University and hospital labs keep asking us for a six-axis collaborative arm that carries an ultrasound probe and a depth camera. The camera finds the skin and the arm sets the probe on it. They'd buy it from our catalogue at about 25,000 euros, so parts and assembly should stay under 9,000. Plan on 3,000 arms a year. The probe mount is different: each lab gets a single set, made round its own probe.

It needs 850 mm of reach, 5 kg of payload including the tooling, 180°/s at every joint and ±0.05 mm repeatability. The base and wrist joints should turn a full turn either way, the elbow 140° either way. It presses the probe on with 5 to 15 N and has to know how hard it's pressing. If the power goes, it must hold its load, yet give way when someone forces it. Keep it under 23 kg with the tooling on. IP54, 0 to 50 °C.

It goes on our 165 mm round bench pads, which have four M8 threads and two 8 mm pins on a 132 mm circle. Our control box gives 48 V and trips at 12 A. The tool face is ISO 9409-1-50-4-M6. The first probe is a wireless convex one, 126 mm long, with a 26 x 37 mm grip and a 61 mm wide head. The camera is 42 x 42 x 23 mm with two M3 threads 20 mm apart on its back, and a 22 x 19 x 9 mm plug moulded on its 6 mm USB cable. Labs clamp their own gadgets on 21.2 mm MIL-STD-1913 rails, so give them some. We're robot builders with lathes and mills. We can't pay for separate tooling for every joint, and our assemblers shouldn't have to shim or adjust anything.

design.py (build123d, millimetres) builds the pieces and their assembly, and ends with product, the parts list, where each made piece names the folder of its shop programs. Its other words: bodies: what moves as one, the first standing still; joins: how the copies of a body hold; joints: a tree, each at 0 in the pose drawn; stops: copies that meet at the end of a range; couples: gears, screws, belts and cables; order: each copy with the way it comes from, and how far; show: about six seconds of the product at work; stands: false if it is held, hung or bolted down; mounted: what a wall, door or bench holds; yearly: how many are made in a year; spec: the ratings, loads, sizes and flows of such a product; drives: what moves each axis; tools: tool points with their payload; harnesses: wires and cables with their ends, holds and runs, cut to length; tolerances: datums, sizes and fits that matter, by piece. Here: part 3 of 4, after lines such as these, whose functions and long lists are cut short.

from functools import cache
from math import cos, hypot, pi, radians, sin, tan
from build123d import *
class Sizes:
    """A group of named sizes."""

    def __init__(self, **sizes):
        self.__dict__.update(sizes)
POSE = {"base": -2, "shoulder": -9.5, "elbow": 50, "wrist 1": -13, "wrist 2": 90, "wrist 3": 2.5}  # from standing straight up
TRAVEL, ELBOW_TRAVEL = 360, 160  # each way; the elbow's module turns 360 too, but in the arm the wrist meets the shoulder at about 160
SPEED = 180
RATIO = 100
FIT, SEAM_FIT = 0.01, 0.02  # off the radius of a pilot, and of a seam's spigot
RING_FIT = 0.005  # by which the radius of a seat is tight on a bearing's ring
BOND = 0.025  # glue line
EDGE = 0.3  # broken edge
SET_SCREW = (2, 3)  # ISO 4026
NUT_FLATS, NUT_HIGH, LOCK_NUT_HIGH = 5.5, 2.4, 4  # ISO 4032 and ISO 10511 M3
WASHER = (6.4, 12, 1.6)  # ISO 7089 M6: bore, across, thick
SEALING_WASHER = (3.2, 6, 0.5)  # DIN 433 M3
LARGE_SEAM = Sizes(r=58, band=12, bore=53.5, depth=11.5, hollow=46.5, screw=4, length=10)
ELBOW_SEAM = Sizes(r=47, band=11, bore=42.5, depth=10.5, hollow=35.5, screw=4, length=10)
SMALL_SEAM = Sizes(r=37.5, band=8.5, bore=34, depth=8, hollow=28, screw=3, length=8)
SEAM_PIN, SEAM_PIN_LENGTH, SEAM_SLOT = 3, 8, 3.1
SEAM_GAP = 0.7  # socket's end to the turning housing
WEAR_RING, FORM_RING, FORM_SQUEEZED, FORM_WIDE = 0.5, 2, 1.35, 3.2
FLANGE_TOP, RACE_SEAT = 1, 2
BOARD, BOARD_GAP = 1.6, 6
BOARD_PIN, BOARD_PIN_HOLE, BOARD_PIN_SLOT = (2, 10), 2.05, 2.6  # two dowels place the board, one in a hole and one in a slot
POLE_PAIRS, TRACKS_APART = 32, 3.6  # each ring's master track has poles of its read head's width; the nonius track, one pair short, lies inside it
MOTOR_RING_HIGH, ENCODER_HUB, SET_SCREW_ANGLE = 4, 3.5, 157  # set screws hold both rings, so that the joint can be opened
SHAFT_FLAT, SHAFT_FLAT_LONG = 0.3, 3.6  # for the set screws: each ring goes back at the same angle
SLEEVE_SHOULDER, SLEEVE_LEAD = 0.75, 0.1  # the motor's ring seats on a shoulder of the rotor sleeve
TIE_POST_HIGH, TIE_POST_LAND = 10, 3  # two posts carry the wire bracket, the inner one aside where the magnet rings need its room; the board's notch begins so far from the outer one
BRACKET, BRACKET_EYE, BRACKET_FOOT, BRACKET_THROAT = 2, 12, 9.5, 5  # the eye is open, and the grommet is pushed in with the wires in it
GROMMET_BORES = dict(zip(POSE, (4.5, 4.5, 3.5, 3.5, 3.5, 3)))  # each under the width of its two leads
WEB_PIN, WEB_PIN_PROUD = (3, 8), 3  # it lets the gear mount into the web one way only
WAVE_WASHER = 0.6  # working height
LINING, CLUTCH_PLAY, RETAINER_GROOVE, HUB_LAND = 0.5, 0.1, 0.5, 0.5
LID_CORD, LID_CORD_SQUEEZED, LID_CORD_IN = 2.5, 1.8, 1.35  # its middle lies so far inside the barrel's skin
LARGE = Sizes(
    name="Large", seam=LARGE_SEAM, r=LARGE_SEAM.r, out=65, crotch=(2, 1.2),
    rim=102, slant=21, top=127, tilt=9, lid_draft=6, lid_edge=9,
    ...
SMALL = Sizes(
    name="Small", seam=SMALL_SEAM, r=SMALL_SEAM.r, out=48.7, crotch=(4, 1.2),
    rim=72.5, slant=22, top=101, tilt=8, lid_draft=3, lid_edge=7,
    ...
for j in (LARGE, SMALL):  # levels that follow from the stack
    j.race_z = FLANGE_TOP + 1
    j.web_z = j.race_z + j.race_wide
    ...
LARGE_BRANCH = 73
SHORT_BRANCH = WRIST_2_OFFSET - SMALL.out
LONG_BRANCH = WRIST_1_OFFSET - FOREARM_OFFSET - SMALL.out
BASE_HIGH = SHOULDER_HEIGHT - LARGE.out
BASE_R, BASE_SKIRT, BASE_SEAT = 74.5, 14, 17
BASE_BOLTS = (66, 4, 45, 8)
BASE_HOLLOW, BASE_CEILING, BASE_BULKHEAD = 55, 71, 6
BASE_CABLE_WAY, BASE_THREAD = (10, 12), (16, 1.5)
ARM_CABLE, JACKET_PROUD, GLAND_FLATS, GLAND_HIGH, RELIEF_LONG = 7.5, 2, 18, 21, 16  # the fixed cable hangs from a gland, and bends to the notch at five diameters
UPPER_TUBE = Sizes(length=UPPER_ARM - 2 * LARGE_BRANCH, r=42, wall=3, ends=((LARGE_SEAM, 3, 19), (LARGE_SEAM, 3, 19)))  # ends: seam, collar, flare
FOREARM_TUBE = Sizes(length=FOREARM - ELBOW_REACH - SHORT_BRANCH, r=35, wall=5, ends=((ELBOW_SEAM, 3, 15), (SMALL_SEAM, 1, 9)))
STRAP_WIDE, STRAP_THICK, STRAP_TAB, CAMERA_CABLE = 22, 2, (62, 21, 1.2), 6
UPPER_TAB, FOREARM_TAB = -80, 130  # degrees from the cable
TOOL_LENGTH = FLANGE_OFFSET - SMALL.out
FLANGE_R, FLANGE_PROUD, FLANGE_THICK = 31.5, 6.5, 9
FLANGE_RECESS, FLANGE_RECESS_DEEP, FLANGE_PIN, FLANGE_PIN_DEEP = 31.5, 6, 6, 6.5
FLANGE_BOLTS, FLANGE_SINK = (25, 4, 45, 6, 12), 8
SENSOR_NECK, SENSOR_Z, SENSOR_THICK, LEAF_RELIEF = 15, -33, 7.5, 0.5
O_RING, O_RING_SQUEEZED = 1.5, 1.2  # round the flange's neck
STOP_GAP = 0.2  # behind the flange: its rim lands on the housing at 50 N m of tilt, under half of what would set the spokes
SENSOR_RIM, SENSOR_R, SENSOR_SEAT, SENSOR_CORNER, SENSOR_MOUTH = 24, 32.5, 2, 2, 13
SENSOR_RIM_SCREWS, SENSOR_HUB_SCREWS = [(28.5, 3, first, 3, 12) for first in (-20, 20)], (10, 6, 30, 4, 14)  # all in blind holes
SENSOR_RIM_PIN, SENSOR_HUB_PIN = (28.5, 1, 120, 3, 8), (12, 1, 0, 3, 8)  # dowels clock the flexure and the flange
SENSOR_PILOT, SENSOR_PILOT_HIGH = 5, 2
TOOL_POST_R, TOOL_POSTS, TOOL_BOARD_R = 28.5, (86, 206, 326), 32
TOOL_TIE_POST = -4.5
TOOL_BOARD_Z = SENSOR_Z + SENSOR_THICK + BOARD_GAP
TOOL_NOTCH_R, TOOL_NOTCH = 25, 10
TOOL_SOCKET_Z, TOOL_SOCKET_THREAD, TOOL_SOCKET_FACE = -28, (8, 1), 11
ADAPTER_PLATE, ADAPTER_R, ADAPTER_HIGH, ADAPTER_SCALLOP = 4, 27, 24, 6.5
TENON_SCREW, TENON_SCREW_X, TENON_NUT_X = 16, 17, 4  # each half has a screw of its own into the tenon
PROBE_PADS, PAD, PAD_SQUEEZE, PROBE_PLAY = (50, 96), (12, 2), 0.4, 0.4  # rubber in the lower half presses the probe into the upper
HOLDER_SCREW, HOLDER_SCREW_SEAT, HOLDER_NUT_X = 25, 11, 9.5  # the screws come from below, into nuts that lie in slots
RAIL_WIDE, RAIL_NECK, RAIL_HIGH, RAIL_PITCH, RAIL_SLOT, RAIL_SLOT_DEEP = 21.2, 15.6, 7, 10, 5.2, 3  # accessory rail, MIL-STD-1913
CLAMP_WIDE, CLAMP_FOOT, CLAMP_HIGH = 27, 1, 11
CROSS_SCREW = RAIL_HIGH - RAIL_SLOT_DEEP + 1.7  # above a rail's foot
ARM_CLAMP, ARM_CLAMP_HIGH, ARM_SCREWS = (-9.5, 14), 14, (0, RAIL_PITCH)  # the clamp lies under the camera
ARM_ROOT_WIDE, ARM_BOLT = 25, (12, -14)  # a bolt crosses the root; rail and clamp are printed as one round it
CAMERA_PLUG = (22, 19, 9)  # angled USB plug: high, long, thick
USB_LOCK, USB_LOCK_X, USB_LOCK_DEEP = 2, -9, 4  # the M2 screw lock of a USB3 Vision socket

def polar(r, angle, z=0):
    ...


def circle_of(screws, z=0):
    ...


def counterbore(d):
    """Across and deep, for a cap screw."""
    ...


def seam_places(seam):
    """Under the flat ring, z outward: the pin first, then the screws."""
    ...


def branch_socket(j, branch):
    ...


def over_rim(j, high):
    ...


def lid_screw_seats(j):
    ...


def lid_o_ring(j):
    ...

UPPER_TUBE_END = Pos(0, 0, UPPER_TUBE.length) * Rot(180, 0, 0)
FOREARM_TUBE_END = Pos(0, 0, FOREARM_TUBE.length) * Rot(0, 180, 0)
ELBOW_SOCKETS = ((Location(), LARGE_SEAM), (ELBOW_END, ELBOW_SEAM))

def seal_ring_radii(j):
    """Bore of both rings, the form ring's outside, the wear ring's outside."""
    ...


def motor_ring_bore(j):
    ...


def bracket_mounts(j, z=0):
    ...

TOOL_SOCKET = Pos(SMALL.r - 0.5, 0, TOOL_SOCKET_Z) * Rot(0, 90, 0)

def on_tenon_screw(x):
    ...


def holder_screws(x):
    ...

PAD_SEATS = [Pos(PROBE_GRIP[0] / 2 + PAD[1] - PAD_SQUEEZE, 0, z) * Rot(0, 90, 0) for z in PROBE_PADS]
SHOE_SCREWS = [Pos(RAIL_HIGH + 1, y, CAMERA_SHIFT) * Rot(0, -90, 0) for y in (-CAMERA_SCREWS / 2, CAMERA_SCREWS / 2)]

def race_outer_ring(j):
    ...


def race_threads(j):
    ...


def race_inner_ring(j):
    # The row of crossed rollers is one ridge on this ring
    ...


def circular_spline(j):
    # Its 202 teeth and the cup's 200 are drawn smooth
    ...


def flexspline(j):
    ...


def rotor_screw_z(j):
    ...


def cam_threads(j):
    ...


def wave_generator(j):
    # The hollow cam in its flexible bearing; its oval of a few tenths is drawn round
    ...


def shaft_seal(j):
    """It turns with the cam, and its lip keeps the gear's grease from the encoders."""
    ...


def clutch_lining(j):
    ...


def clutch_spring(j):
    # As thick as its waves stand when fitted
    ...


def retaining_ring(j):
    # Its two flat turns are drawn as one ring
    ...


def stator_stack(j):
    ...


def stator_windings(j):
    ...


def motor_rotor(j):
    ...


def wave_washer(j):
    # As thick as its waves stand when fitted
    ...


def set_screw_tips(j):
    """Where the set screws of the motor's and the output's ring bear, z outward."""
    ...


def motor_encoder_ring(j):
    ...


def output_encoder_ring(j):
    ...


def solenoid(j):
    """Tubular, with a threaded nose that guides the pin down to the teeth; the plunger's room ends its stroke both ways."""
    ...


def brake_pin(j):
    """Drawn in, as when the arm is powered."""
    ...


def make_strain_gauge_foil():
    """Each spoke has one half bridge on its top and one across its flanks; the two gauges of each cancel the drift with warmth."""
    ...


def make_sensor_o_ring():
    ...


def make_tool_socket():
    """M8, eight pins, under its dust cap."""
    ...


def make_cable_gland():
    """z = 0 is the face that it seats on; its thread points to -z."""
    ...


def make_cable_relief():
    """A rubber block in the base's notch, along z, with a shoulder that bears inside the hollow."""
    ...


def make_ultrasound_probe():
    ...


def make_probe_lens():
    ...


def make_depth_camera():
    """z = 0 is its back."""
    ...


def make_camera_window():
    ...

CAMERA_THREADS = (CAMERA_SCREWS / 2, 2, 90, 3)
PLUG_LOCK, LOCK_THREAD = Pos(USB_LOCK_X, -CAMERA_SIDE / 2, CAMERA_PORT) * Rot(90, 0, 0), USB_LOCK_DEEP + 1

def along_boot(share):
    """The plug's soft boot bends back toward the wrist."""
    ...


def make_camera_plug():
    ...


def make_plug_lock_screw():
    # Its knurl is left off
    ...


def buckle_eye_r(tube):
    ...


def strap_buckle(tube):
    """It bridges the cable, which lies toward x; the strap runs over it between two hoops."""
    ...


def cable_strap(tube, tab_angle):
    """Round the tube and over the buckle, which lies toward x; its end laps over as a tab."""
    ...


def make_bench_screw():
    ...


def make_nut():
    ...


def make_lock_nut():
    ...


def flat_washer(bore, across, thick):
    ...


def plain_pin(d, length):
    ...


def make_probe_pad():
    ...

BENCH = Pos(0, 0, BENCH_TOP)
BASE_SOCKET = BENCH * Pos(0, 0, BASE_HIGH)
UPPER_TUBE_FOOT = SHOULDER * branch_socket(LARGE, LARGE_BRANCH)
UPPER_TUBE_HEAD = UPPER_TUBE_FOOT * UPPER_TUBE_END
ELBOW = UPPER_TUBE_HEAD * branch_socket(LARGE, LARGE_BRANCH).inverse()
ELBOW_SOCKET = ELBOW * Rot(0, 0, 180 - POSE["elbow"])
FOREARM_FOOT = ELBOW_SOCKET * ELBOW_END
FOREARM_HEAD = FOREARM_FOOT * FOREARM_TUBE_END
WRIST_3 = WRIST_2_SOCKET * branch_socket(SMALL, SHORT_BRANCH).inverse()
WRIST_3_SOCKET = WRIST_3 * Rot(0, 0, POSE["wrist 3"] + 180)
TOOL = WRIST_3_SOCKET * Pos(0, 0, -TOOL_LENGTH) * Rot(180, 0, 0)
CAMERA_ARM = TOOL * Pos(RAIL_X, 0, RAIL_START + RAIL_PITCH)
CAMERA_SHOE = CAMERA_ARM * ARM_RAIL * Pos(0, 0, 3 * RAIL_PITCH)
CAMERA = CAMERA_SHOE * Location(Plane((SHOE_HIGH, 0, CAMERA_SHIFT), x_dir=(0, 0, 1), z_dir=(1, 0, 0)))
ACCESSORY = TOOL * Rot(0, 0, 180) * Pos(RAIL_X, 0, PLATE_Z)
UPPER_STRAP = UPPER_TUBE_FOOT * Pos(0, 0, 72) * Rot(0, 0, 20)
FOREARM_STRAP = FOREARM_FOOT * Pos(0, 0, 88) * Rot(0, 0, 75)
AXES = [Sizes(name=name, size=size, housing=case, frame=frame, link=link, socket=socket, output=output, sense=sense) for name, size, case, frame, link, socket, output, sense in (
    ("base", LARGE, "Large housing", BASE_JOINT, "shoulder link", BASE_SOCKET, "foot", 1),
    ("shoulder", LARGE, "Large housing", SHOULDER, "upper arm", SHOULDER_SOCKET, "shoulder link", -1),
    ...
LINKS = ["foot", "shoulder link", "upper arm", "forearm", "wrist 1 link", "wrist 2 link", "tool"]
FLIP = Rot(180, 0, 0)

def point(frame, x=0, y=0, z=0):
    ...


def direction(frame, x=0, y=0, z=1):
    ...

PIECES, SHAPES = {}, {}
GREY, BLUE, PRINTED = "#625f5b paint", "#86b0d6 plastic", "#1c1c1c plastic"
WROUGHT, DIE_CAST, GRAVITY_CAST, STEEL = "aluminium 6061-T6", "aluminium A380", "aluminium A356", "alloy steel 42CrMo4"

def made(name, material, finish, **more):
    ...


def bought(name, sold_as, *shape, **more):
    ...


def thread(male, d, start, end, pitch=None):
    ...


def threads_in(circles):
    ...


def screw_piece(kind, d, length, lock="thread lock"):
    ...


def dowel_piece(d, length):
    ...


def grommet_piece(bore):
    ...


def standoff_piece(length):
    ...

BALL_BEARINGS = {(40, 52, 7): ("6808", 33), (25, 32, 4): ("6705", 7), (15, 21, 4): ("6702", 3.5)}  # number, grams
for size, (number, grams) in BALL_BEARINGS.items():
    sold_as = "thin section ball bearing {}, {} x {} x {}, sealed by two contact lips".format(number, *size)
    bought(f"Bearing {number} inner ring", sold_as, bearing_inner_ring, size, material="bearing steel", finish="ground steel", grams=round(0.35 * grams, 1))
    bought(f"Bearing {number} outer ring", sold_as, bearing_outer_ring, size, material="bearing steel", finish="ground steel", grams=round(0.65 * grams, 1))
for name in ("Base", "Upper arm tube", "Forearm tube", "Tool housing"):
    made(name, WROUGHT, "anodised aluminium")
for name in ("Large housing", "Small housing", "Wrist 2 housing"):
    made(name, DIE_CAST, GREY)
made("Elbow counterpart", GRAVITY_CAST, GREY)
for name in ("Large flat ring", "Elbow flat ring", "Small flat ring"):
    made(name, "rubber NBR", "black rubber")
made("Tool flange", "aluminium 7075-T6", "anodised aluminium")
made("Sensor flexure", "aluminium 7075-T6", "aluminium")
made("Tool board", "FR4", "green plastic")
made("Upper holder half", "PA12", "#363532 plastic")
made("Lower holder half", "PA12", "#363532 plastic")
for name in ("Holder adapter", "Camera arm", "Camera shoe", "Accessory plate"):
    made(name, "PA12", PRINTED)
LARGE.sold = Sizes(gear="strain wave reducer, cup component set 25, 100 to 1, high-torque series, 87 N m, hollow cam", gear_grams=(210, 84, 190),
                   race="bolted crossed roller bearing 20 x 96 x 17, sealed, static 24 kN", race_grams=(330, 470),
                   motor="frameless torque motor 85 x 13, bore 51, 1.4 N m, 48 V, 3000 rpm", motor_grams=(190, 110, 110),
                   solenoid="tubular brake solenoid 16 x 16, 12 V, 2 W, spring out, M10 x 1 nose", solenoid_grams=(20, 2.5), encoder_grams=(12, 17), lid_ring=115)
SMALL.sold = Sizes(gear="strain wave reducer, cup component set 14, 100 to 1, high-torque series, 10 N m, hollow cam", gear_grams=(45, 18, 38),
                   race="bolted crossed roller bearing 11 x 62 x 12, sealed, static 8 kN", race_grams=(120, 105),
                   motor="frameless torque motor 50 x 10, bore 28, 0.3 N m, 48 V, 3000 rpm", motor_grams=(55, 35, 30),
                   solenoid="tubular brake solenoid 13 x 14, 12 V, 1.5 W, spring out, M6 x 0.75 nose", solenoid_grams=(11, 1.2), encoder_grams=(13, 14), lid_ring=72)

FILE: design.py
for j in (LARGE, SMALL):
    n, sold = j.name, j.sold
    made(f"{n} lid", "PP", BLUE)
    made(f"{n} form ring", "foam", "dark grey foam")
    made(f"{n} wear ring", "PTFE", "white plastic")
    made(f"{n} output flange", WROUGHT, "aluminium")
    made(f"{n} gear mount", WROUGHT, "aluminium")
    made(f"{n} stator carrier", DIE_CAST, "aluminium")
    made(f"{n} support plate", DIE_CAST, "aluminium")
    for name in ("output shaft", "rotor sleeve", "brake hub"):
        made(f"{n} {name}", STEEL, "steel")
    for name in ("toothed ring", "preload ring"):
        made(f"{n} {name}", "steel C45", "steel")
    made(f"{n} drive board", "FR4", "green plastic")
    made(f"{n} wire bracket", "galvanised steel DX51D", "zinc steel")
    bought(f"{n} circular spline", sold.gear, circular_spline, j, material="cast iron", finish="grey steel", grams=sold.gear_grams[0])
    bought(f"{n} flexspline", sold.gear, flexspline, j, material="alloy steel", finish="bright steel", grams=sold.gear_grams[1])
    bought(f"{n} wave generator", sold.gear, wave_generator, j, material="bearing steel", finish="bright steel", grams=sold.gear_grams[2], threads=threads_in(cam_threads(j)))
    bought(f"{n} crossed roller outer ring", sold.race, race_outer_ring, j, material="bearing steel", finish="ground steel", grams=sold.race_grams[0])
    bought(f"{n} crossed roller inner ring", sold.race, race_inner_ring, j, material="bearing steel", finish="ground steel", grams=sold.race_grams[1], threads=threads_in(race_threads(j)))
    bought(f"{n} motor stator", sold.motor, stator_stack, j, material="electrical steel", finish="grey steel", grams=sold.motor_grams[0])
    bought(f"{n} motor windings", sold.motor, stator_windings, j, material="copper", finish="copper", grams=sold.motor_grams[1])
    bought(f"{n} motor rotor", sold.motor, motor_rotor, j, material="steel", finish="nickel", grams=sold.motor_grams[2])
    bought(f"{n} brake solenoid", sold.solenoid, solenoid, j, material="steel", finish="zinc steel", grams=sold.solenoid_grams[0], threads=[thread(True, j.nose[0], (0, 0, 0), (0, 0, -j.nose_long), j.nose[1])])
    bought(f"{n} brake pin", sold.solenoid, brake_pin, j, material="hardened steel", finish="bright steel", grams=sold.solenoid_grams[1])
    bought(f"{n} wave washer", f"wave spring washer for a {j.rear[1]} mm bearing, free height 1.4, 30 N", wave_washer, j, material="spring steel", finish="blackened steel", grams=0.4, flexible=True)
    bought(f"{n} friction lining", f"friction disc {2 * (j.hub_r + CLUTCH_PLAY):g} x {2 * j.lining_r:g} x {LINING}, dry, friction 0.35", clutch_lining, j, material="phenolic laminate", finish="#5a4632 plastic", grams=round(j.hub_r / 40, 1))
    bought(f"{n} clutch spring", "single-turn wave spring for a {:g} mm shaft, working height {}, free height {}, {} N".format(2 * j.hub_r, *j.clutch_spring), clutch_spring, j,
           material="spring steel", finish="blackened steel", grams=round(j.hub_r ** 2 / 250, 1))
    bought(f"{n} retaining ring", f"spiral retaining ring (circlip) for a {2 * j.hub_r:g} mm shaft, {j.retainer} thick", retaining_ring, j, material="spring steel", finish="blackened steel", grams=round(j.hub_r ** 2 / 130, 1), flexible=True)
    bought(f"{n} shaft seal", "rotary shaft seal {} x {} x {}, light lip for grease, FKM".format(*j.seal), shaft_seal, j, material="rubber FKM", finish="black rubber", grams=round(j.seal[1] ** 2 / 170, 1))
    magnet_ring, (motor_tip, output_tip) = f"absolute magnetic encoder ring, axial nonius tracks, {POLE_PAIRS} pairs of {j.pole} mm poles, {2 * j.encoder_r:g} across, bore ", set_screw_tips(j)
    bought(f"{n} motor encoder ring", f"{magnet_ring}{2 * motor_ring_bore(j):g}", motor_encoder_ring, j, material="stainless steel", finish="blackened steel", grams=sold.encoder_grams[0],
           threads=[thread(False, SET_SCREW[0], point(motor_tip, z=j.encoder_r - motor_ring_bore(j)), point(motor_tip))])
    bought(f"{n} output encoder ring", f"{magnet_ring}{2 * j.shaft_r:g}, with a lipped hub", output_encoder_ring, j, material="stainless steel", finish="blackened steel", grams=sold.encoder_grams[1],
           threads=[thread(False, SET_SCREW[0], point(output_tip, z=SET_SCREW[1] + SHAFT_FLAT), point(output_tip))])
    bought(f"{n} lid O-ring", f"O-ring {sold.lid_ring} x {LID_CORD}, closed-cell silicone foam", lid_o_ring, j, material="silicone foam", finish="black rubber", grams=round(j.r / 60, 1))

bought("Seam pin", f"grooved pin {SEAM_PIN} x {SEAM_PIN_LENGTH}, to ISO 8740", plain_pin, SEAM_PIN, SEAM_PIN_LENGTH, material="steel", finish="steel", grams=0.4)
bought("Bench screw", "socket head cap screw M8, 8.8, length to suit the bench", make_bench_screw, material="steel", finish="zinc steel", grams=16)
bought("Nut M3", "ISO4032 M3", make_nut)
bought("Lock nut M3", "ISO10511 M3", make_lock_nut)
bought("Washer M6", "ISO7089 M6", flat_washer, *WASHER, finish="blackened steel")
bought("Sealing washer", "nylon washer {} x {} x {}".format(*SEALING_WASHER), flat_washer, *SEALING_WASHER, material="PA6", finish="white plastic", grams=0.01)
bought("Probe pad", "FOOT {}x{}".format(*PAD), make_probe_pad)
bought("Sensor O-ring", f"O-ring {2 * SENSOR_NECK - 0.5:g} x {O_RING}, soft silicone", make_sensor_o_ring, material="silicone", finish="black rubber", grams=0.2)
bought("Strain gauge foil", "strain gauge foil, six half bridges of 1 kOhm, with leads", make_strain_gauge_foil, material="polyimide", finish="#b8742a plastic", grams=0.2)
bought("Tool socket", "circular connector M8 A, 8 pins, panel, 30 V, 1.5 A, with leads and dust cap", make_tool_socket, material="nickel-plated brass", finish="nickel", grams=6,
       threads=[thread(True, TOOL_SOCKET_THREAD[0], (0, 0, 0), (0, 0, -5), TOOL_SOCKET_THREAD[1])])
bought("Cable gland", "brass cable gland M16 x 1.5, cable 5 to 9 mm, IP68, with a contact for the screen", make_cable_gland, material="nickel-plated brass", finish="nickel", grams=22,
       threads=[thread(True, BASE_THREAD[0], (0, 0, 0), (0, 0, -BASE_BULKHEAD), BASE_THREAD[1])])
bought("Cable relief", "rubber strain relief grommet for a {} x {} slot".format(*BASE_CABLE_WAY), make_cable_relief, material="rubber NBR", finish="black rubber", grams=2)
PROBE, DEPTH_CAMERA = "wireless convex ultrasound probe", "RGB-D stereo depth camera 42 x 42 x 23, USB 3, 5 V, 2 W"
bought("Ultrasound probe", PROBE, make_ultrasound_probe, material="ABS", finish="#d4d2cd plastic", grams=200)
bought("Probe lens", PROBE, make_probe_lens, material="silicone", finish="#77787a rubber", grams=1)
bought("Depth camera", DEPTH_CAMERA, make_depth_camera, material="aluminium", finish="anodised aluminium", grams=57,
       threads=[*threads_in([(CAMERA_THREADS, 0, 5)]), thread(False, USB_LOCK, point(PLUG_LOCK), point(PLUG_LOCK, z=-LOCK_THREAD))])
bought("Camera window", DEPTH_CAMERA, make_camera_window, material="acrylic", finish="#0a0b0a plastic", grams=3)
bought("Camera plug", "angled USB 3 micro-B plug with screw lock, moulded on its cable", make_camera_plug, material="PVC", finish="black plastic", grams=8)
bought("Plug lock screw", "knurled M2 thumb screw of a screw-lock USB plug", make_plug_lock_screw, material="steel", finish="nickel", grams=1.1,
       threads=[thread(True, USB_LOCK, (0, 0, 1 - CAMERA_PLUG[1]), (0, 0, -CAMERA_PLUG[1] - USB_LOCK_DEEP))])
for name, tube, tab, long, grams in (("Upper arm", UPPER_TUBE, UPPER_TAB, 350, 6), ("Forearm", FOREARM_TUBE, FOREARM_TAB, 300, 5)):
    sold_as = f"hook-and-loop cable strap {STRAP_WIDE} x {long}, with a plastic guide buckle"
    bought(f"{name} strap", sold_as, cable_strap, tube, tab, material="fabric", finish="black fabric", grams=grams)
    bought(f"{name} strap buckle", sold_as, strap_buckle, tube, material="acetal (POM)", finish="black plastic", grams=2.5)

# ================================================================ copies, joins and the order of assembly
PLACES, BODIES, JOINS = {}, {link: [] for link in LINKS}, []


def put(piece, body, place):
    PLACES.setdefault(piece, []).append(place)
    copy = f"{piece}-{len(PLACES[piece])}"
    BODIES.setdefault(body, []).append(copy)
    return copy


def step(copies, frame=None, side=1, travel=140):
    """Copies come along the frame's z, from that side."""
    return {"put": copies if isinstance(copies, list) else [copies], **({"from": direction(frame, z=side), "travel": travel} if frame else {})}


def group(name, steps, frame, side=1, travel=140):
    return [{"group": name, "steps": steps}, step("@" + name, frame, side, travel)]


def bolt(screws, body, frame, z, side=1, kind="Cap"):
    """A circle of screws whose heads bear at z."""
    piece = screw_piece(kind, *screws[3:])
    return step([put(piece, body, frame * Pos(at) * (Location() if side > 0 else FLIP)) for at in circle_of(screws, z)], frame, side)


def dowel(pins, body, frame, z, host, side=1):
    """A circle of dowels, pressed into the host until their lower ends stand at z."""
    copies = [put(dowel_piece(*pins[3:]), body, frame * Pos(at)) for at in circle_of(pins, z)]
    JOINS.extend([copy, host, "press"] for copy in copies)
    return step(copies, frame, side)


def ball_bearing(size, inner_body, outer_body, place, *seats):
    """seats: copy and join of the inner ring, then of the outer unless it floats."""
    number = BALL_BEARINGS[size][0]
    rings = [put(f"Bearing {number} inner ring", inner_body, place), put(f"Bearing {number} outer ring", outer_body, place)]
    JOINS.extend([ring, *seat] for ring, seat in zip(rings, seats))
    return rings


def pin_spigot(seam, body, socket, spigot):
    place = socket * seam_places(seam)[0]
    pin = put("Seam pin", body, place * FLIP)
    JOINS.append([pin, spigot, "press"])
    return step(pin, place, travel=15)


def close_seam(seam, body, socket):
    piece = screw_piece("Countersunk", seam.screw, seam.length)
    ring = {LARGE_SEAM: "Large", ELBOW_SEAM: "Elbow", SMALL_SEAM: "Small"}[seam] + " flat ring"  # a closed ring: it waits on the link, and is stretched into its seat
    return [*[step(put(piece, body, socket * place), socket * place, travel=15) for place in seam_places(seam)[1:]], {"put": [put(ring, body, socket)], "in_place": "opened"}]


def slip_clutch(a):
    """Stacked on the hub from below; the retaining ring is wound into its groove while the spring is held down."""
    j, n, f = a.size, a.size.name, a.frame
    hub, a.toothed = put(f"{n} brake hub", a.rotor, f), put(f"{n} toothed ring", a.clutch, f * Pos(0, 0, j.teeth_z))
    upper, a.lining, preload, spring, retainer = (put(f"{n} {piece}", a.rotor, f * Pos(0, 0, z)) for piece, z in (
        ("friction lining", j.teeth_z + j.ring), ("friction lining", j.teeth_z - LINING), ("preload ring", j.preload_z), ("clutch spring", j.spring_z), ("retaining ring", j.retainer_z)))
    return [step(hub), *[step(copy, f, -1) for copy in (upper, a.toothed, a.lining, preload, spring)], {"put": [retainer], "in_place": "wound"}]


def motor_unit(a):
    """Built on the bench, where an anvil backs the cam as its bearings are pressed on; the carrier's shoulder then sets its depth in the gear."""
    j, n, f = a.size, a.size.name, a.frame
    carrier, seal = put(f"{n} stator carrier", a.link, f), put(f"{n} shaft seal", a.rotor, f * Pos(0, 0, j.gear_z))
    a.cam, sleeve = (put(f"{n} {piece}", a.rotor, f) for piece in ("wave generator", "rotor sleeve"))
    a.stator, a.windings = (put(f"{n} motor {piece}", a.link, f * Pos(0, 0, j.stack_z)) for piece in ("stator", "windings"))
    a.magnets = put(f"{n} motor rotor", a.rotor, f * Pos(0, 0, j.stack_z))
    front = ball_bearing(j.front, a.rotor, a.link, f * Pos(0, 0, j.front_z), (a.cam, "press"), (carrier, "glue"))
    rear = ball_bearing(j.rear, a.rotor, a.link, f * Pos(0, 0, j.rear_z), (sleeve, "press"))
    JOINS.extend([[a.stator, carrier, "glue"], [a.magnets, sleeve, "glue"], [seal, a.cam, "press"]])
    return [step(carrier), dowel(j.carrier_pin, a.link, f, j.upper_pin_z, carrier), step([a.stator, a.windings], f), step(front, f), *group(f"{a.name} cam", [step(a.cam), step(seal, f, -1)], f, -1),
            *group(f"{a.name} sleeve", [step(sleeve), step(a.magnets, f)], f), *group(f"{a.name} clutch", slip_clutch(a), f),
            bolt(j.rotor_screws, a.rotor, f, rotor_screw_z(j)), step(rear, f)]

def joint_module(a):
    """Builds one joint from its output inward, and notes its copies on the axis."""
    j, n, f, s = a.size, a.size.name, a.frame, a.socket
    a.rotor, a.brake, a.clutch = f"{a.name} rotor", f"{a.name} brake", f"{a.name} slip clutch"
    a.case, mount, plate = (put(piece, a.link, f) for piece in (a.housing, f"{n} gear mount", f"{n} support plate"))
    outer, spline = put(f"{n} crossed roller outer ring", a.link, f), put(f"{n} circular spline", a.link, f)
    inner, flange, a.cup = (put(f"{n} {piece}", a.output, s) for piece in ("crossed roller inner ring", "output flange", "flexspline"))
    keyed = f * Rot(0, 0, SET_SCREW_ANGLE)
    shaft = put(f"{n} output shaft", a.output, keyed)
    form = put(f"{n} form ring", a.output, s * Pos(0, 0, SEAM_GAP - WEAR_RING - FORM_RING))
    wear = put(f"{n} wear ring", a.output, s * Pos(0, 0, SEAM_GAP - WEAR_RING))
    a.solenoid = put(f"{n} brake solenoid", a.link, f * Pos(polar(*j.solenoid, j.plate_top)))
    a.pin = put(f"{n} brake pin", a.brake, f * Pos(polar(*j.solenoid, j.plate_top)))
    washer = put(f"{n} wave washer", a.link, f * Pos(0, 0, j.rear_z + j.rear[2]))
    encoders = []
    for side, body, z, tip in zip(("motor", "output"), (a.rotor, a.output), (j.motor_ring_z, j.output_ring_z), set_screw_tips(j)):
        ring, grub = keyed * Pos(0, 0, z), keyed * Pos(0, 0, z) * tip * Pos(0, 0, SET_SCREW[1])
        encoders.append([step(put(f"{n} {side} encoder ring", body, ring), f), step(put(screw_piece("Set", *SET_SCREW), body, grub), grub, travel=9)])
    a.board = put(f"{n} drive board", a.link, f * Pos(0, 0, j.board_z))
    mounts = [*[(f * Pos(at), TIE_POST_HIGH) for at in bracket_mounts(j)], *[(f * Rot(0, 0, angle) * Pos(j.post_r, 0, 0), high) for angle, high in j.posts.items()]]
    feet = [put(standoff_piece(BOARD_GAP), a.link, at * Pos(0, 0, j.plate_top)) for at, _ in mounts]
    posts = [put(standoff_piece(high), a.link, at * Pos(0, 0, j.board_top)) for at, high in mounts]
    a.tie_post, a.eye = posts[1], f * Pos(0, 0, j.board_top + TIE_POST_HIGH)
    pinned = [step(mount), dowel(j.web_pin, a.link, f, j.mount_z - WEB_PIN_PROUD, mount, -1), dowel(j.carrier_pin, a.link, f, j.carrier_z - j.carrier_pin[4] / 2, mount)]
    JOINS.append([shaft, flange, "press"])
    return [
        step(a.case), *group(f"{a.name} mount", pinned, f), step([outer, inner], f, -1), bolt(j.race_screws, a.link, f, j.race_z + counterbore(j.race_screws[3])[1], -1),
        *group(f"{a.name} output", [step(flange), step(shaft, f, -1), pin_spigot(j.seam, a.output, s, flange), step(form, f), step(wear, f)], f, -1),
        bolt(j.output_screws, a.output, s, j.flange_z, -1), step(spline, f), bolt(j.gear_screws, a.link, f, j.gear_top),
        step(a.cup, f), dowel(j.cup_pins, a.output, s, j.cup_z + j.boss - EDGE - j.cup_pins[4], inner), bolt(j.cup_screws, a.output, s, j.cup_z + j.boss),
        *group(f"{a.name} motor", motor_unit(a), f), step(washer, f),
        *group(f"{a.name} plate", [step(plate), dowel((*j.board_pins, *BOARD_PIN), a.link, f, j.board_top - BOARD_PIN[1], plate)], f),
        bolt(j.tie_screws, a.link, f, j.plate_top), step([a.solenoid, a.pin], f), step(feet, f), *encoders[0],
        step(a.board, f), step(posts, f), *encoders[1]]


def anchor_bus(a):
    """Once the plugs have passed the hollow shaft, the bracket takes the wires in its open eye."""
    j, sideways = a.size, a.eye * Rot(0, -90, 0)
    bracket, a.grommet = put(f"{j.name} wire bracket", a.link, a.eye), put(grommet_piece(GROMMET_BORES[a.name]), a.link, a.eye)
    screws = [put(screw_piece("Button", 3, 6, "nylon patch"), a.link, a.eye * Pos(at)) for at in bracket_mounts(j, BRACKET)]
    return [step(bracket, a.frame, travel=40), step(screws, a.frame, travel=40), step(a.grommet, sideways, travel=12)]


def close_lid(a):
    j, f = a.size, a.frame
    seats = [f * Pos(seat) for seat in lid_screw_seats(j)]
    return [*group(f"{a.name} lid", [step(put(f"{j.name} lid", a.link, f)), step(put(f"{j.name} lid O-ring", a.link, f), f, -1, 60)], f, travel=60),
            step([put("Sealing washer", a.link, seat) for seat in seats], f, travel=30),
            step([put(screw_piece("Button", 3, 6, "nylon patch"), a.link, seat * Pos(0, 0, SEALING_WASHER[2])) for seat in seats], f, travel=30)]


def tool_module():
    s, top = WRIST_3_SOCKET, SENSOR_Z + SENSOR_THICK
    posts = [s * Rot(0, 0, angle) * Pos(TOOL_POST_R, 0, top) for angle in TOOL_POSTS]
    case, flexure, foil = put("Tool housing", "tool", s), put("Sensor flexure", "tool", s * Pos(0, 0, SENSOR_Z)), put("Strain gauge foil", "tool", s * Pos(0, 0, top))
    JOINS.append([foil, flexure, "glue"])
    seal = put("Sensor O-ring", "tool", TOOL * Pos(0, 0, -FLANGE_THICK - STOP_GAP - O_RING / 2))
    flange = put("Tool flange", "tool", TOOL)
    board, under = put("Tool board", "tool", s * Pos(0, 0, TOOL_BOARD_Z)), s * Pos(TOOL_TIE_POST, 0, TOOL_BOARD_Z)
    AXES[5].tool_post = put(standoff_piece(TIE_POST_HIGH), "tool", under * Pos(0, 0, BOARD))
    board_steps = [step(board), step(AXES[5].tool_post, s), step(put("Nut M3", "tool", under * Rot(180, 0, 30)), s, -1)]
    return [step(case), dowel(SENSOR_RIM_PIN, "tool", s, SENSOR_Z - SENSOR_RIM_PIN[4] / 2, case), step(put("Tool socket", "tool", s * TOOL_SOCKET), s * TOOL_SOCKET, travel=20),
            *group("flexure", [step(flexure), step(foil, s)], s), *[bolt(screws, "tool", s, top) for screws in SENSOR_RIM_SCREWS], step(seal, s, -1),
            *group("pinned flange", [step(flange), dowel(SENSOR_HUB_PIN, "tool", s, SENSOR_Z - SENSOR_HUB_PIN[4] / 2, flange)], TOOL), bolt(SENSOR_HUB_SCREWS, "tool", s, top),
            step([put(standoff_piece(BOARD_GAP), "tool", post) for post in posts], s), *group("tool board", board_steps, s),
            step([put(screw_piece("Button", 3, 5), "tool", post * Pos(0, 0, BOARD_GAP + BOARD)) for post in posts], s)]


def cross_screws(clamp, stations, x=CROSS_SCREW, wide=CLAMP_WIDE):
    heads = [clamp * Pos(x, wide / 2, z) * Rot(-90, 0, 0) for z in stations]
    return [step([put(screw_piece("Button", 3, 35, lock=None), "tool", head) for head in heads], heads[0], travel=50),
            step([put("Lock nut M3", "tool", head * Pos(0, 0, -wide) * FLIP) for head in heads], heads[0], -1, 20)]


def probe_and_camera():
    across, under = TOOL * Rot(0, 90, 0), TOOL * Rot(0, 0, 180)
    steps = [step(put("Holder adapter", "tool", TOOL), TOOL), step([put("Washer M6", "tool", TOOL * Pos(at)) for at in circle_of(FLANGE_BOLTS, ADAPTER_PLATE)], TOOL),
             bolt(FLANGE_BOLTS, "tool", TOOL, ADAPTER_PLATE + WASHER[2], kind="Button")]
    lower, upper = put("Lower holder half", "tool", under), put("Upper holder half", "tool", TOOL)
    probe = [put("Ultrasound probe", "tool", TOOL), put("Probe lens", "tool", TOOL)]
    trapped = [put("Nut M3", "tool", TOOL * place * Rot(0, 0, 30)) for place in holder_screws(HOLDER_NUT_X)]
    pads = [put("Probe pad", "tool", under * seat) for seat in PAD_SEATS]
    JOINS.extend([pad, lower, "glue"] for pad in pads)
    nuts = [put("Nut M3", "tool", side * on_tenon_screw(TENON_NUT_X - NUT_HIGH)) for side in (TOOL, under)]
    screws = [put(screw_piece("Cap", 3, TENON_SCREW, "nylon patch"), "tool", side * on_tenon_screw(TENON_SCREW_X)) for side in (TOOL, under)]
    steps += [step(nuts, TOOL, travel=20), step(upper, across, travel=40), step(screws[0], across, travel=30), step(trapped, TOOL * Rot(90, 0, 0), travel=12), step(probe, across, -1, 50),
              *group("lower holder", [step(lower), step(pads, across, travel=20)], across, -1, 40), step(screws[1], across, -1, 30),
              step([put(screw_piece("Cap", 3, HOLDER_SCREW, "nylon patch"), "tool", under * place) for place in holder_screws(HOLDER_SCREW_SEAT)], across, -1, 40)]  # a liquid lock would crack the probe's ABS
    camera = [put("Depth camera", "tool", CAMERA), put("Camera window", "tool", CAMERA)]
    plug, lock = put("Camera plug", "tool", CAMERA), put("Plug lock screw", "tool", CAMERA * PLUG_LOCK * Pos(0, 0, CAMERA_PLUG[1]))
    return [*steps, step(put("Accessory plate", "tool", ACCESSORY), TOOL), *cross_screws(ACCESSORY, [0]),
            step(put("Camera arm", "tool", CAMERA_ARM), TOOL), *cross_screws(CAMERA_ARM, ARM_SCREWS), *cross_screws(CAMERA_ARM, ARM_BOLT[1:], ARM_BOLT[0], ARM_ROOT_WIDE),
            *group("camera", [step(camera), step(put("Camera shoe", "tool", CAMERA_SHOE), CAMERA, -1, 20),
                              step([put(screw_piece("Countersunk", 3, 8), "tool", CAMERA_SHOE * place) for place in SHOE_SCREWS], CAMERA, -1, 20)], CAMERA_SHOE, travel=70),
            *cross_screws(CAMERA_SHOE, (-RAIL_PITCH, RAIL_PITCH)), *[step(copy, CAMERA * PLUG_LOCK, travel=30) for copy in (plug, lock)]]


def arm_tube_steps(piece, tube, body, foot, head):
    link = put(piece, body, foot)
    pins = [pin_spigot(seam, body, socket, link) for (seam, _, _), socket in zip(tube.ends, (foot, head))]
    return [*group(f"{body} tube", [step(link), *pins], foot, travel=40), *close_seam(tube.ends[0][0], body, foot)]


GLAND, RELIEF = BENCH * Pos(0, 0, BASE_CEILING) * FLIP, BENCH * Pos(0, BASE_HOLLOW - 0.5, BASE_CABLE_WAY[1] / 2) * Rot(-90, 0, 0)
ORDER = [step(put("Base", "foot", BENCH)), step(put("Cable gland", "foot", GLAND), GLAND), step(put("Cable relief", "foot", RELIEF), GLAND, travel=20)]
JOINS.append(["Cable relief-1", "Base-1", "glue"])
BENCH_SCREWS = [put("Bench screw", "foot", BENCH * Pos(at)) for at in circle_of(BASE_BOLTS, BASE_SEAT)]
ORDER.append(step(BENCH_SCREWS, BASE_SOCKET))
for a in AXES[:2]:
    ORDER += [*group(f"{a.name} joint", joint_module(a), a.frame, travel=40), *close_seam(LARGE_SEAM, a.output, a.socket)]
ORDER += [*arm_tube_steps("Upper arm tube", UPPER_TUBE, "upper arm", UPPER_TUBE_FOOT, UPPER_TUBE_HEAD),
          *group("elbow joint", joint_module(AXES[2]), UPPER_TUBE_FOOT, travel=40), *close_seam(LARGE_SEAM, "upper arm", UPPER_TUBE_HEAD),
          step(put("Elbow counterpart", "forearm", ELBOW_SOCKET), ELBOW, -1, 40), *close_seam(LARGE_SEAM, "forearm", ELBOW_SOCKET),
          *arm_tube_steps("Forearm tube", FOREARM_TUBE, "forearm", FOREARM_FOOT, FOREARM_HEAD),
          *group("wrist 1 joint", joint_module(AXES[3]), FOREARM_FOOT, travel=40), *close_seam(SMALL_SEAM, "forearm", FOREARM_HEAD)]
for before, a in zip(AXES[3:], AXES[4:]):
    ORDER += [*group(f"{a.name} joint", joint_module(a), before.frame, -1, 40), *close_seam(SMALL_SEAM, before.output, before.socket)]
ORDER += [*group("tool flange", tool_module(), TOOL, travel=40), *close_seam(SMALL_SEAM, "tool", WRIST_3_SOCKET)]
for a in AXES:
    ORDER += [*anchor_bus(a), *close_lid(a)]
ORDER += probe_and_camera()
for piece, body, place, tube in (("Forearm strap", "forearm", FOREARM_STRAP, "Forearm tube-1"), ("Upper arm strap", "upper arm", UPPER_STRAP, "Upper arm tube-1")):
    ORDER += [step(put(f"{piece} buckle", body, place), place * Rot(0, 90, 0), travel=20), {"put": [put(piece, body, place)], "in_place": "wound"}]
    JOINS.append([f"{piece}-1", tube, "tie"])  # closed by hooks and loops

# ================================================================ motion
JOINTS, COUPLES, DRIVES, STOPS = [], [], [], []
for a, inboard, outboard in zip(AXES, LINKS, LINKS[1:]):
    j, at, along = a.size, point(a.frame), direction(a.frame, z=a.sense)
    travel = ELBOW_TRAVEL if a.name == "elbow" else TRAVEL
    JOINTS += [{"name": a.name, "type": "hinge", "on": inboard, "moves": outboard, "at": at, "axis": along, "range": [-travel - POSE[a.name], travel - POSE[a.name]]},
               {"name": a.rotor, "type": "hinge", "on": a.link, "moves": a.rotor, "at": point(a.frame, z=j.stack_z), "axis": along},
               {"name": a.brake, "type": "slide", "on": a.link, "moves": a.brake, "at": point(a.frame, *polar(*j.solenoid, j.plate_top)), "axis": direction(a.frame, z=-1),
                "range": [0, j.stroke], "holds_by": [a.solenoid, a.pin]},
               {"name": a.clutch, "type": "hinge", "on": a.rotor, "moves": a.clutch, "at": point(a.frame, z=j.teeth_z), "axis": along, "holds_by": [a.lining, a.toothed]}]
    STOPS += [{"joint": a.brake, "at": end, "between": [a.pin, a.solenoid]} for end in (0, j.stroke)]
    # The cup turns against the cam. Base and shoulder ride on their own outputs, which turns the sense round.
    COUPLES.append({"follows": a.rotor, "drive": a.name, "ratio": -RATIO if a.link == inboard else RATIO, "between": [a.cam, a.cup], "unit": True})
    DRIVES.append({"joint": a.name, "by": [a.stator, a.magnets], "rated": j.rated, "holding": j.holding, "peak": j.peak, "speed": SPEED, "brake": True})

# ================================================================ wiring
# Rails: 48 V from the control box by the fixed arm cable, 4.2 A as a rule and 12 A for seconds. The cable's screen earths the base at the gland.
#   A stop is of category 1: the drives bring the arm to rest, then the box cuts this rail and every brake pin falls.
#   If the rail fails in motion, each bridge brakes its motor while the board's capacitors still hold the pin up.
#   Each drive board makes 12 V, 0.4 A (gate driver, brake), 5 V, 0.2 A (read heads) and 3.3 V, 0.1 A (controller, bus); the tool board makes 24 V, 0.6 A (tool socket), 5 V and 3.3 V.
#   The camera takes 5 V, 0.4 A from its USB cable; the probe has its own cell.
# Motors: a three-phase bridge on the joint's board, by its motor leads (J5). Brakes: a switch on that board, by its brake leads (J6).
# Encoders: three read heads on that board, with no cable. Strain gauges and tool socket: the tool board, by their own leads.
# From board to board run a twisted power lead and, as a harness of its own, a twisted RS-485 pair. Each is made and tested with both its plugs, which pass the hollow shafts: the pair's first.
# A slit grommet then grips both over each shaft, and ties hold them beyond it; between these they lie loose and take the twist.
# The control box trips at 12 A, which the doubled AWG20 wires (14 A in PTFE) and their four-pin plugs bear. The single wires and two-pin plugs from the elbow on hang on that board's 5 A fuse, at J7.
POWER_PAIR, DATA_PAIR = (("+48V", "red"), ("GND", "black")), (("BUS_A", "white"), ("BUS_B", "blue"))
DOUBLED_PAIR = [wire for wire in POWER_PAIR for _ in range(2)]
BUS_PLUGS = {"shaft": {"power": "J1", "data": "J3"}, "branch": {"power": "J2", "data": "J4"}}
LARGE.wiring = Sizes(plug_high=16.5, arch=6, shaft={"power": 40, "data": 40}, branch={"power": 40, "data": 32}, motor=(70, "AWG18", 7.6), brake=35)  # free lengths
SMALL.wiring = Sizes(plug_high=10, arch=6, shaft={"power": 26, "data": 28}, branch={"power": 30, "data": 26}, motor=(55, "AWG24", 1.5), brake=24)
ARCH_HIGH = {"power": 19, "data": 15}
AT_TIE, TIE_LEAN = {"power": -1.2, "data": 1.6}, 4
HARNESSES = []


def over_board(a, start, plug, high=None):
    """The top of the arch from a place on the board to a plug."""
    j, w = a.size, a.size.wiring
    return point(a.frame, *[(u + v) / 2 for u, v in zip(start, j.plugs[plug])], j.board_top + (high or (w.plug_high if plug == "J5" else SMALL.wiring.plug_high) + w.arch))


def bus_end(a, side, use, plug=None):
    """A board's plug, and the hold before it: the grommet over the hollow shaft, or the tie post by the branch."""
    j, f, plug = a.size, a.frame, plug or BUS_PLUGS[side][use]
    if side == "shaft":
        x, y, z, grip = 0, GROMMET_BORES[a.name] / 2 * (use == "data") - 0.6, j.board_top + TIE_POST_HIGH + BRACKET / 2, {"by": a.grommet, "after": a.grommet}
        onward = [point(f, 0, AT_TIE[use], level) for level in (j.gear_z, j.flange_z - 5)]
    else:
        x, y, z, grip = j.bracket_posts[1] + TIE_POST_LAND + 1.5, AT_TIE[use], j.board_top + j.tie, {"tie": a.tie_post}
        onward = [point(f, j.notch_r + 3, y, j.carrier_top - 4), point(f, j.r + 2, y, j.out + 2)]
    return Sizes(plug={"board": a.board, "ref": plug}, hold={**grip, "at": point(f, x, y, z), "along": direction(f * Rot(0, -TIE_LEAN * (side == "branch"), 0))}, onward=onward,
                 stub=[getattr(j.wiring, side)[use], over_board(a, (x, y), plug, ARCH_HIGH[use])])


def twisted(*via):
    return {"via": list(via), "cover": "twisted"}


def bus(name, after, inboard, outboard, length, wires, gauge, amps, between=()):
    HARNESSES.append({"name": name, "after": after, "ends": {"in plug": inboard.plug, "out plug": outboard.plug}, "holds": {"in": inboard.hold, "out": outboard.hold},
                      "runs": [twisted("in", *inboard.stub, "in plug"), twisted("in", length, *inboard.onward, *between, *outboard.onward[::-1], "out"), twisted("out", *outboard.stub, "out plug")],
                      "wires": [[net, f"in plug.{k}", f"out plug.{k}", f"{gauge} {colour} PTFE flex", amps] for k, (net, colour) in enumerate(wires, 1)]})


def leads(name, laid, unit, board, plug, run, wires, insulation="silicone", **more):
    """The wires that a bought unit comes with."""
    HARNESSES.append({"name": name, "after": laid, "ends": {"unit": {"by": "lead", **unit}, "board": {"board": board, "ref": plug, **more}}, "runs": [["unit", *run, "board"]],
                      "wires": [[net, f"unit.{k}", f"board.{k}", f"{size} {insulation}", amps] for k, (net, size, amps) in enumerate(wires, 1)]})


for a in AXES:
    j, f, (length, gauge, amps) = a.size, a.frame, a.size.wiring.motor
    slot, way = f * Rot(0, 0, j.lead_angle), j.notch_r + 3
    leads(f"{a.name} motor leads", f"@{a.name} motor", {"on": a.windings, "at": point(slot, j.stator_r - 1.8, 0, j.stack_z + j.stack + 0.6 * j.coil), "out": direction(slot, 1, 0, 0), "row": direction(slot, 0, 1, 0), "pitch": 2},
          a.board, "J5", [length, point(slot, way, 0, j.plate_top), point(slot, way, 0, j.board_top + 5), over_board(a, polar(way, j.lead_angle), "J5")],
          [(phase, f"{gauge} {colour}", amps) for phase, colour in zip("UVW", ("red", "white", "black"))], "PTFE flex", after=a.board)
    leads(f"{a.name} brake leads", a.board, {"on": a.solenoid, "at": point(f, *polar(*j.solenoid, j.plate_top + j.solenoid_high)), "out": direction(f), "row": direction(f, 0, 1, 0), "pitch": 1.2},
          a.board, "J6", [j.wiring.brake, over_board(a, polar(*j.solenoid), "J6")], [("+12V", "AWG26 red", 0.17), ("BRAKE", "AWG26 black", 0.17)])

# The arm cable goes on to the control box from behind the base. It comes with gland and relief on it, and is fixed in the open base; over the gland its jacket ends, and its own cores run on to their plugs.
BASE_ENDS = {use: bus_end(AXES[0], "shaft", use) for use in ("power", "data")}
ARM_CORES = [(net, use, pin, f"{colour} {size} mm2", amps) for use, wires, size, amps in (("power", DOUBLED_PAIR, 0.5, 2.1), ("data", DATA_PAIR, 0.14, 0.05)) for pin, (net, colour) in enumerate(wires, 1)]
HARNESSES.append({"name": "Base bus", "after": "Cable relief-1",
                  "ends": {"box": {"by": "open", "at": point(RELIEF, z=45), "out": direction(RELIEF, z=-1)}, "in": {"by": "strip", "at": point(GLAND, z=-BASE_BULKHEAD - JACKET_PROUD), "along": [0, 0, 1]},
                           **{f"{use} plug": {**end.plug, "after": "@base joint"} for use, end in BASE_ENDS.items()}},
                  "holds": {"relief": {"by": "Cable relief-1", "at": point(RELIEF, z=RELIEF_LONG / 2), "along": direction(RELIEF)},
                            "gland": {"by": "Cable gland-1", "at": point(GLAND, z=GLAND_HIGH / 2), "along": [0, 0, 1]}, **{use: end.hold for use, end in BASE_ENDS.items()}},
                  "runs": [["box", 37, "relief", 94, "gland", GLAND_HIGH / 2 + BASE_BULKHEAD + JACKET_PROUD, "in"],
                           *[run for use, end in BASE_ENDS.items() for run in (twisted("in", 142, *end.onward[::-1], use), twisted(use, *end.stub, f"{use} plug"))]],
                  "cables": [{"kind": "4x0.5 + 2x0.14 screened robot cable, PTFE cores, the thin two a twisted 120 Ohm pair in a screen of its own", "d": ARM_CABLE, "from": "box", "to": "in",
                              "cores": [[net, str(k), str(k), core, amps] for k, (net, _, _, core, amps) in enumerate(ARM_CORES, 1)]}],
                  "wires": [[net, f"in.{k}", f"{use} plug.{pin}", f"{core} PTFE flex", amps] for k, (net, use, pin, core, amps) in enumerate(ARM_CORES, 1)]})


def tool_end(use):
    plug, length = {"power": ("J1", 15), "data": ("J2", 14)}[use]
    return Sizes(plug={"board": "Tool board-1", "ref": plug, "after": "@tool board"}, onward=[], stub=[length],
                 hold={"tie": AXES[5].tool_post, "at": point(WRIST_3_SOCKET, 0, -0.7 * AT_TIE[use], TOOL_BOARD_Z + BOARD + TIE_POST_HIGH - 2), "along": direction(WRIST_3), "after": "@tool board"})


ROUND_THE_ELBOW = [point(ELBOW_SOCKET, 18, 0, -48), point(FOREARM_FOOT), point(FOREARM_HEAD)]
FUSED_PAIR = (("+48V_WRIST>+48V", "red"), POWER_PAIR[1])
for use, kind in (("power", "bus"), ("data", "data pair")):
    shaft, branch = ([bus_end(a, side, use) for a in AXES] for side in BUS_PLUGS)
    shaft[2] = bus_end(AXES[2], "shaft", use, "J7" if use == "power" else None)
    shaft[5].onward.pop()
    branch[1].hold["after"] = "@shoulder joint"  # it is tied into the shoulder first, and the tube goes on over it
    for name, after, inboard, outboard, length, between, *power in (
            ("Shoulder", "@shoulder joint", branch[0], shaft[1], 176, (), DOUBLED_PAIR, "AWG20", 1.9),
            ("Upper arm", "@elbow joint", branch[1], branch[2], 405, (), DOUBLED_PAIR, "AWG20", 1.5),
            ("Forearm", "@wrist 1 joint", shaft[2], branch[3], 552, ROUND_THE_ELBOW, FUSED_PAIR, "AWG20", 2.2),
            ("Wrist 1", "@wrist 2 joint", shaft[3], branch[4], 170, (), POWER_PAIR, "AWG22", 1.6),
            ("Wrist 2", "@wrist 3 joint", shaft[4], branch[5], 144, (), POWER_PAIR, "AWG22", 1),
            ("Tool", "@tool flange", shaft[5], tool_end(use), 105 if use == "power" else 101, (), POWER_PAIR, "AWG24", 0.4)):
        bus(f"{name} {kind}", after, inboard, outboard, length, *(power if use == "power" else (DATA_PAIR, "AWG28", 0.05)), between)

TOOL_WAY = TOOL_NOTCH_R + 2.8
COLOUR_CODE = ("white", "brown", "green", "yellow", "grey", "pink", "blue", "red")  # DIN 47100
leads("Tool socket leads", "@tool board", {"on": "Tool socket-1", "at": point(WRIST_3_SOCKET * TOOL_SOCKET, z=-5), "out": direction(WRIST_3_SOCKET, -1, 0, 0), "row": direction(WRIST_3_SOCKET, 0, 1, 0), "pitch": 0.95},
      "Tool board-1", "J3", [21, point(WRIST_3_SOCKET, TOOL_WAY, 0, TOOL_BOARD_Z)],
      [(net, f"AWG28 {colour}", 0.05 if net[1] == "I" else 0.6) for net, colour in zip(("AI2", "AI3", "DI1", "DI0", "+24V", "DO1", "DO0", "GND"), COLOUR_CODE)], fitted_in_place=True)
leads("Strain gauge leads", "@tool board", {"on": "Strain gauge foil-1", "at": point(WRIST_3_SOCKET, -SENSOR_NECK, 0, SENSOR_Z + SENSOR_THICK + 0.3), "out": direction(WRIST_3_SOCKET, -1, 0, 0.4),
                                             "row": direction(WRIST_3_SOCKET, 0, 1, 0), "pitch": 0.8},
      "Tool board-1", "J4", [26, point(WRIST_3_SOCKET, -TOOL_WAY, 0, TOOL_BOARD_Z)],
      [(net, f"AWG30 {colour}", 0.01) for net, colour in zip(("EXCITE", *[f"GAUGE_{k}" for k in range(1, 7)], "GND"), COLOUR_CODE)])

# The camera's cable arches over the wrist, runs down both tubes and goes on loose from behind the base to the computer.
# It slides in the straps' buckles, so that each axis draws the length it needs. Its plug is a screw-locked USB 3 micro-B
def through_buckle(strap, tube):
    return [point(strap, buckle_eye_r(tube), 0, z) for z in (STRAP_WIDE, 0, -STRAP_WIDE)]


CAMERA_CABLE_LONG = 2045
OVER_THE_WRIST = [[-80, -340, 987], [-62, -290, 981], [-34, -200, 964], [-18, -135, 926], [-3, -60, 815]]
BEHIND_THE_ELBOW = [[-5, 90, 645], [-20, 126, 620], [-35, 138, 570], [-46, 125, 510], [-76, 85, 426]]
BEHIND_THE_BASE = [[-76, 72, 200], [-80, 130, 110], [-150, 185, 80]]
SPARE_LOOP = [[-253, 281, 84], [-243, 344, 86], [-190, 392, 85], [-110, 410, 80], [-30, 392, 71], [23, 344, 62], [33, 281, 50]]  # it lies on the bench and pays out 0.6 m
HARNESSES.append({"name": "Camera cable", "after": "Plug lock screw-1",
                  "ends": {"camera": {"on": "Depth camera-1", "drawn": "Camera plug-1", "by": "micro USB", "at": point(CAMERA * along_boot(1)), "out": direction(CAMERA * along_boot(1))},
                           "computer": {"by": "open", "at": point(BENCH, 40, 160, CAMERA_CABLE / 2 + 1), "out": [0, 0.92, 0.38]}},
                  "runs": [["camera", CAMERA_CABLE_LONG, *OVER_THE_WRIST, *through_buckle(FOREARM_STRAP, FOREARM_TUBE), *BEHIND_THE_ELBOW,
                            *through_buckle(UPPER_STRAP, UPPER_TUBE), *BEHIND_THE_BASE, *SPARE_LOOP, "computer"]],
                  "cables": [{"kind": "black USB robot cable", "d": CAMERA_CABLE, "from": "camera", "to": "computer", "amps": 0.4}]})

# ================================================================ fits that are held closer than the general tolerance
TOLERANCES = {}


def close_fits(piece, face, seats, levels=(), true=0.02):
    """face: a point on the face that the piece seats on. seats: a point on each and its band; the first is datum B, and the others run true to it.
    levels: a point on each face that is held within 0.03 of its place."""
    TOLERANCES[piece] = {"general": "ISO 2768-mK", "datums": [list(face), list(seats[0][0])],
                         "features": [*[{"at": list(at), "size": band, "ra": 0.8, **({"position": true} if k else {})} for k, (at, band) in enumerate(seats)],
                                      *[{"at": list(at), "place": 0.03} for at in levels]]}


def on(r, z, frame=Location()):
    """A point of a turned face, between its holes."""
    return point(frame, *polar(r, 195, z))


def socket_fit(seam, frame=Location()):
    return on(seam.bore, -seam.band / 2, frame), "H7"


def spigot_fit(seam, frame=Location()):
    return on(seam.bore - SEAM_FIT, -seam.band / 2, frame), "h7"


def socket_levels(seam, frame=Location()):
    return [on(seam.bore + 1.5, 0, frame), on(seam.bore - 0.4, -seam.depth, frame)]


def dowel_fit(pin, z):
    return circle_of(pin, z)[0], "H7"


def on_rim(j, high=0):
    """A point under or over the lid's ring."""
    return point(over_rim(j, high).location, y=j.r - LID_CORD_IN)


BASE_TOP = Pos(0, 0, BASE_HIGH)
close_fits("Base", on(BASE_R - 2, 0), [socket_fit(LARGE_SEAM, BASE_TOP)], socket_levels(LARGE_SEAM, BASE_TOP))
close_fits("Elbow counterpart", socket_levels(LARGE_SEAM)[1], [socket_fit(seam, place) for place, seam in ELBOW_SOCKETS], [socket_levels(seam, place)[0] for place, seam in ELBOW_SOCKETS], 0.1)
for piece, tube, far_end in (("Upper arm tube", UPPER_TUBE, UPPER_TUBE_END), ("Forearm tube", FOREARM_TUBE, FOREARM_TUBE_END)):
    (foot, _, _), (head, _, _) = tube.ends
    close_fits(piece, socket_levels(foot)[0], [spigot_fit(foot), spigot_fit(head, far_end)], socket_levels(head, far_end)[:1], 0.1)
for piece, j, branch in (("Large housing", LARGE, LARGE_BRANCH), ("Small housing", SMALL, SHORT_BRANCH), ("Wrist 2 housing", SMALL, LONG_BRANCH)):
    close_fits(piece, on(j.web_bore + 1, j.web_z), [(on(j.race_r, j.web_z - 0.5), "H7"), socket_fit(j.seam, branch_socket(j, branch))],
               [on(j.mouth + 2, SEAM_GAP), on(j.web_bore + 1, j.mount_z), *socket_levels(j.seam, branch_socket(j, branch))], 0.1)
    TOLERANCES[piece]["features"].append({"at": on_rim(j), "place": 0.05, "ra": 1.6})
for j in (LARGE, SMALL):
    n, front, rear = j.name, j.front[1] / 2 + FIT, j.rear[1] / 2 + FIT
    close_fits(f"{n} gear mount", on(j.web_bore + 1, j.mount_z), [(on(j.register, j.web_z - 0.5), "js6"), (on(j.gear_r, j.gear_z + 1), "H6"), dowel_fit(j.carrier_pin, j.carrier_z - 2)],
               [on(j.gear_r - 0.5, j.gear_z), on(j.inner - 1, j.carrier_z)], 0.025)
    close_fits(f"{n} stator carrier", on(j.gear_r + 1, j.carrier_z), [(on(j.gear_r, j.carrier_z + 2), "H6"), (on(front, j.front_z + 2), "H6"), (on(j.stator_r + BOND, j.stack_z + 2), "H7"),
                                                                     dowel_fit(j.carrier_pin, j.carrier_z + 2), dowel_fit(j.carrier_pin, j.carrier_top - 2)],
               [on(front - 0.5, j.front_z), on(j.stator_r + 1, j.carrier_top)])
    close_fits(f"{n} output flange", on(j.shaft_pilot + 2, FLANGE_TOP), [(on(j.shaft_pilot, -1), "JS7"), spigot_fit(j.seam)],
               [on(j.seam.bore - 2, -j.seam.depth), on(j.seam.bore - 2, SEAM_GAP - WEAR_RING - FORM_SQUEEZED), on(j.shaft_collar, j.flange_z)], 0.05)
    close_fits(f"{n} output shaft", on(j.shaft_collar - 0.5, j.flange_z), [(on(j.shaft_pilot + j.shaft_press, -1), "js7"), (on(j.shaft_pilot - FIT, j.web_z), "h6"), (on(j.shaft_r - FIT, j.gear_z), "h6")],
               [on((j.shaft_r + j.shaft_bore) / 2, j.shaft_top)], 0.03)
    close_fits(f"{n} rotor sleeve", on(j.sleeve_pilot + 1, j.sleeve_z), [(on(j.sleeve_pilot - RING_FIT, j.sleeve_z - 1), "h6"), (on(j.rear[0] / 2 + RING_FIT, j.rear_z + 2), "js6"),
                                                                        (on(j.rotor_bore - BOND, j.stack_z + 2), "h7"), (on(motor_ring_bore(j) - FIT, j.sleeve_top - 2), "h7")],
               [on(j.rear[0] / 2 + 1, j.hub_z), on(motor_ring_bore(j) + SLEEVE_SHOULDER / 2, j.motor_ring_z)], 0.03)
    close_fits(f"{n} brake hub", on(j.rear[0] / 2 + 1, j.hub_z), [(on(j.rear[0] / 2 + BOND, j.teeth_z), "H7"), (on(j.hub_r, j.teeth_z + 0.5), "h9")],
               [on(j.rear[0] / 2 + 0.4, j.rear_z), on(j.hub_r + 1, j.hub_top - j.hub_flange)], 0.05)
    close_fits(f"{n} support plate", on(j.stator_r + 1, j.carrier_top), [(on(j.stator_r + BOND - FIT, j.carrier_top - 0.4), "h6"), (on(rear, j.rear_z + 2), "H6"), dowel_fit(j.carrier_pin, j.plate_top - 1)],
               [on(rear - 1, j.rear_z + j.rear[2] + WAVE_WASHER), on(j.stator_r + 1, j.plate_top)])
    TOLERANCES[f"{n} lid"] = {"datums": [list(polar(j.post_r - 2.5, min(j.posts), j.board_top + j.posts[min(j.posts)]))], "features": [{"at": on_rim(j, LID_CORD_SQUEEZED), "place": 0.15}]}
    close_fits(f"{n} wear ring", on(j.seam.bore, 0), [(on(seal_ring_radii(j)[0], WEAR_RING / 2), "H11")], [on(j.seam.bore, WEAR_RING)])
close_fits("Tool housing", socket_levels(SMALL_SEAM)[1], [socket_fit(SMALL_SEAM), (on(SENSOR_R, SENSOR_Z + 1), "H7"), dowel_fit(SENSOR_RIM_PIN, SENSOR_Z - 2)],
           [socket_levels(SMALL_SEAM)[0], on(SENSOR_R - 1, SENSOR_Z), on(FLANGE_R - 2, FLANGE_THICK + STOP_GAP - TOOL_LENGTH)])
close_fits("Sensor flexure", on(SENSOR_R - 2, 0), [(on(SENSOR_R - FIT, 1), "h7"), (on(SENSOR_PILOT, 1), "H7"), dowel_fit(SENSOR_RIM_PIN, 2), dowel_fit(SENSOR_HUB_PIN, 2)], true=0.025)
close_fits("Tool flange", on(FLANGE_R - 3, 0), [(on(FLANGE_RECESS / 2, -3), "H7"), (on(FLANGE_R, -3), "h8"), ((FLANGE_BOLTS[0], 0, -3), "H7"), (on(SENSOR_PILOT - FIT, -TOOL_LENGTH - SENSOR_Z - 1), "h7"),
                                                dowel_fit(SENSOR_HUB_PIN, 2 - TOOL_LENGTH - SENSOR_Z)], [on(SENSOR_NECK - 1, -TOOL_LENGTH - SENSOR_Z), on(FLANGE_R - 2, -FLANGE_THICK)], 0.03)

def copies(piece):
    shape, *sizes = SHAPES[piece]
    solid = shape(*sizes)
    return [place * solid for place in PLACES[piece]]


if __name__ == "__main__":
    assembly = Compound(children=[
        *copies("Base"),  # Base
        *copies("Cable gland"),  # Cable gland
        *copies("Cable relief"),  # Cable relief
        *copies("Bench screw"),  # Bench screw
        *copies("Large housing"),  # Large housing
        *copies("Large gear mount"),  # Large gear mount
        *copies("Large support plate"),  # Large support plate
        *copies("Large crossed roller outer ring"),  # Large crossed roller outer ring
        *copies("Large circular spline"),  # Large circular spline
        *copies("Large crossed roller inner ring"),  # Large crossed roller inner ring
        *copies("Large output flange"),  # Large output flange
        *copies("Large flexspline"),  # Large flexspline
        *copies("Large output shaft"),  # Large output shaft
        *copies("Large form ring"),  # Large form ring
        *copies("Large wear ring"),  # Large wear ring
        *copies("Large brake solenoid"),  # Large brake solenoid
        *copies("Large brake pin"),  # Large brake pin
        *copies("Large wave washer"),  # Large wave washer
        *copies("Large motor encoder ring"),  # Large motor encoder ring
        *copies("Set screw M2x3, thread lock"),  # Set screw M2x3, thread lock
        *copies("Large output encoder ring"),  # Large output encoder ring
        *copies("Large drive board"),  # Large drive board
        *copies("Standoff M3x6, thread lock"),  # Standoff M3x6, thread lock
        *copies("Standoff M3x10, thread lock"),  # Standoff M3x10, thread lock
        *copies("Standoff M3x25, thread lock"),  # Standoff M3x25, thread lock
        *copies("Dowel 3x8"),  # Dowel 3x8
        *copies("Dowel 4x10"),  # Dowel 4x10
        *copies("Cap screw M4x25, thread lock"),  # Cap screw M4x25, thread lock
        *copies("Seam pin"),  # Seam pin
        *copies("Cap screw M5x14, thread lock"),  # Cap screw M5x14, thread lock
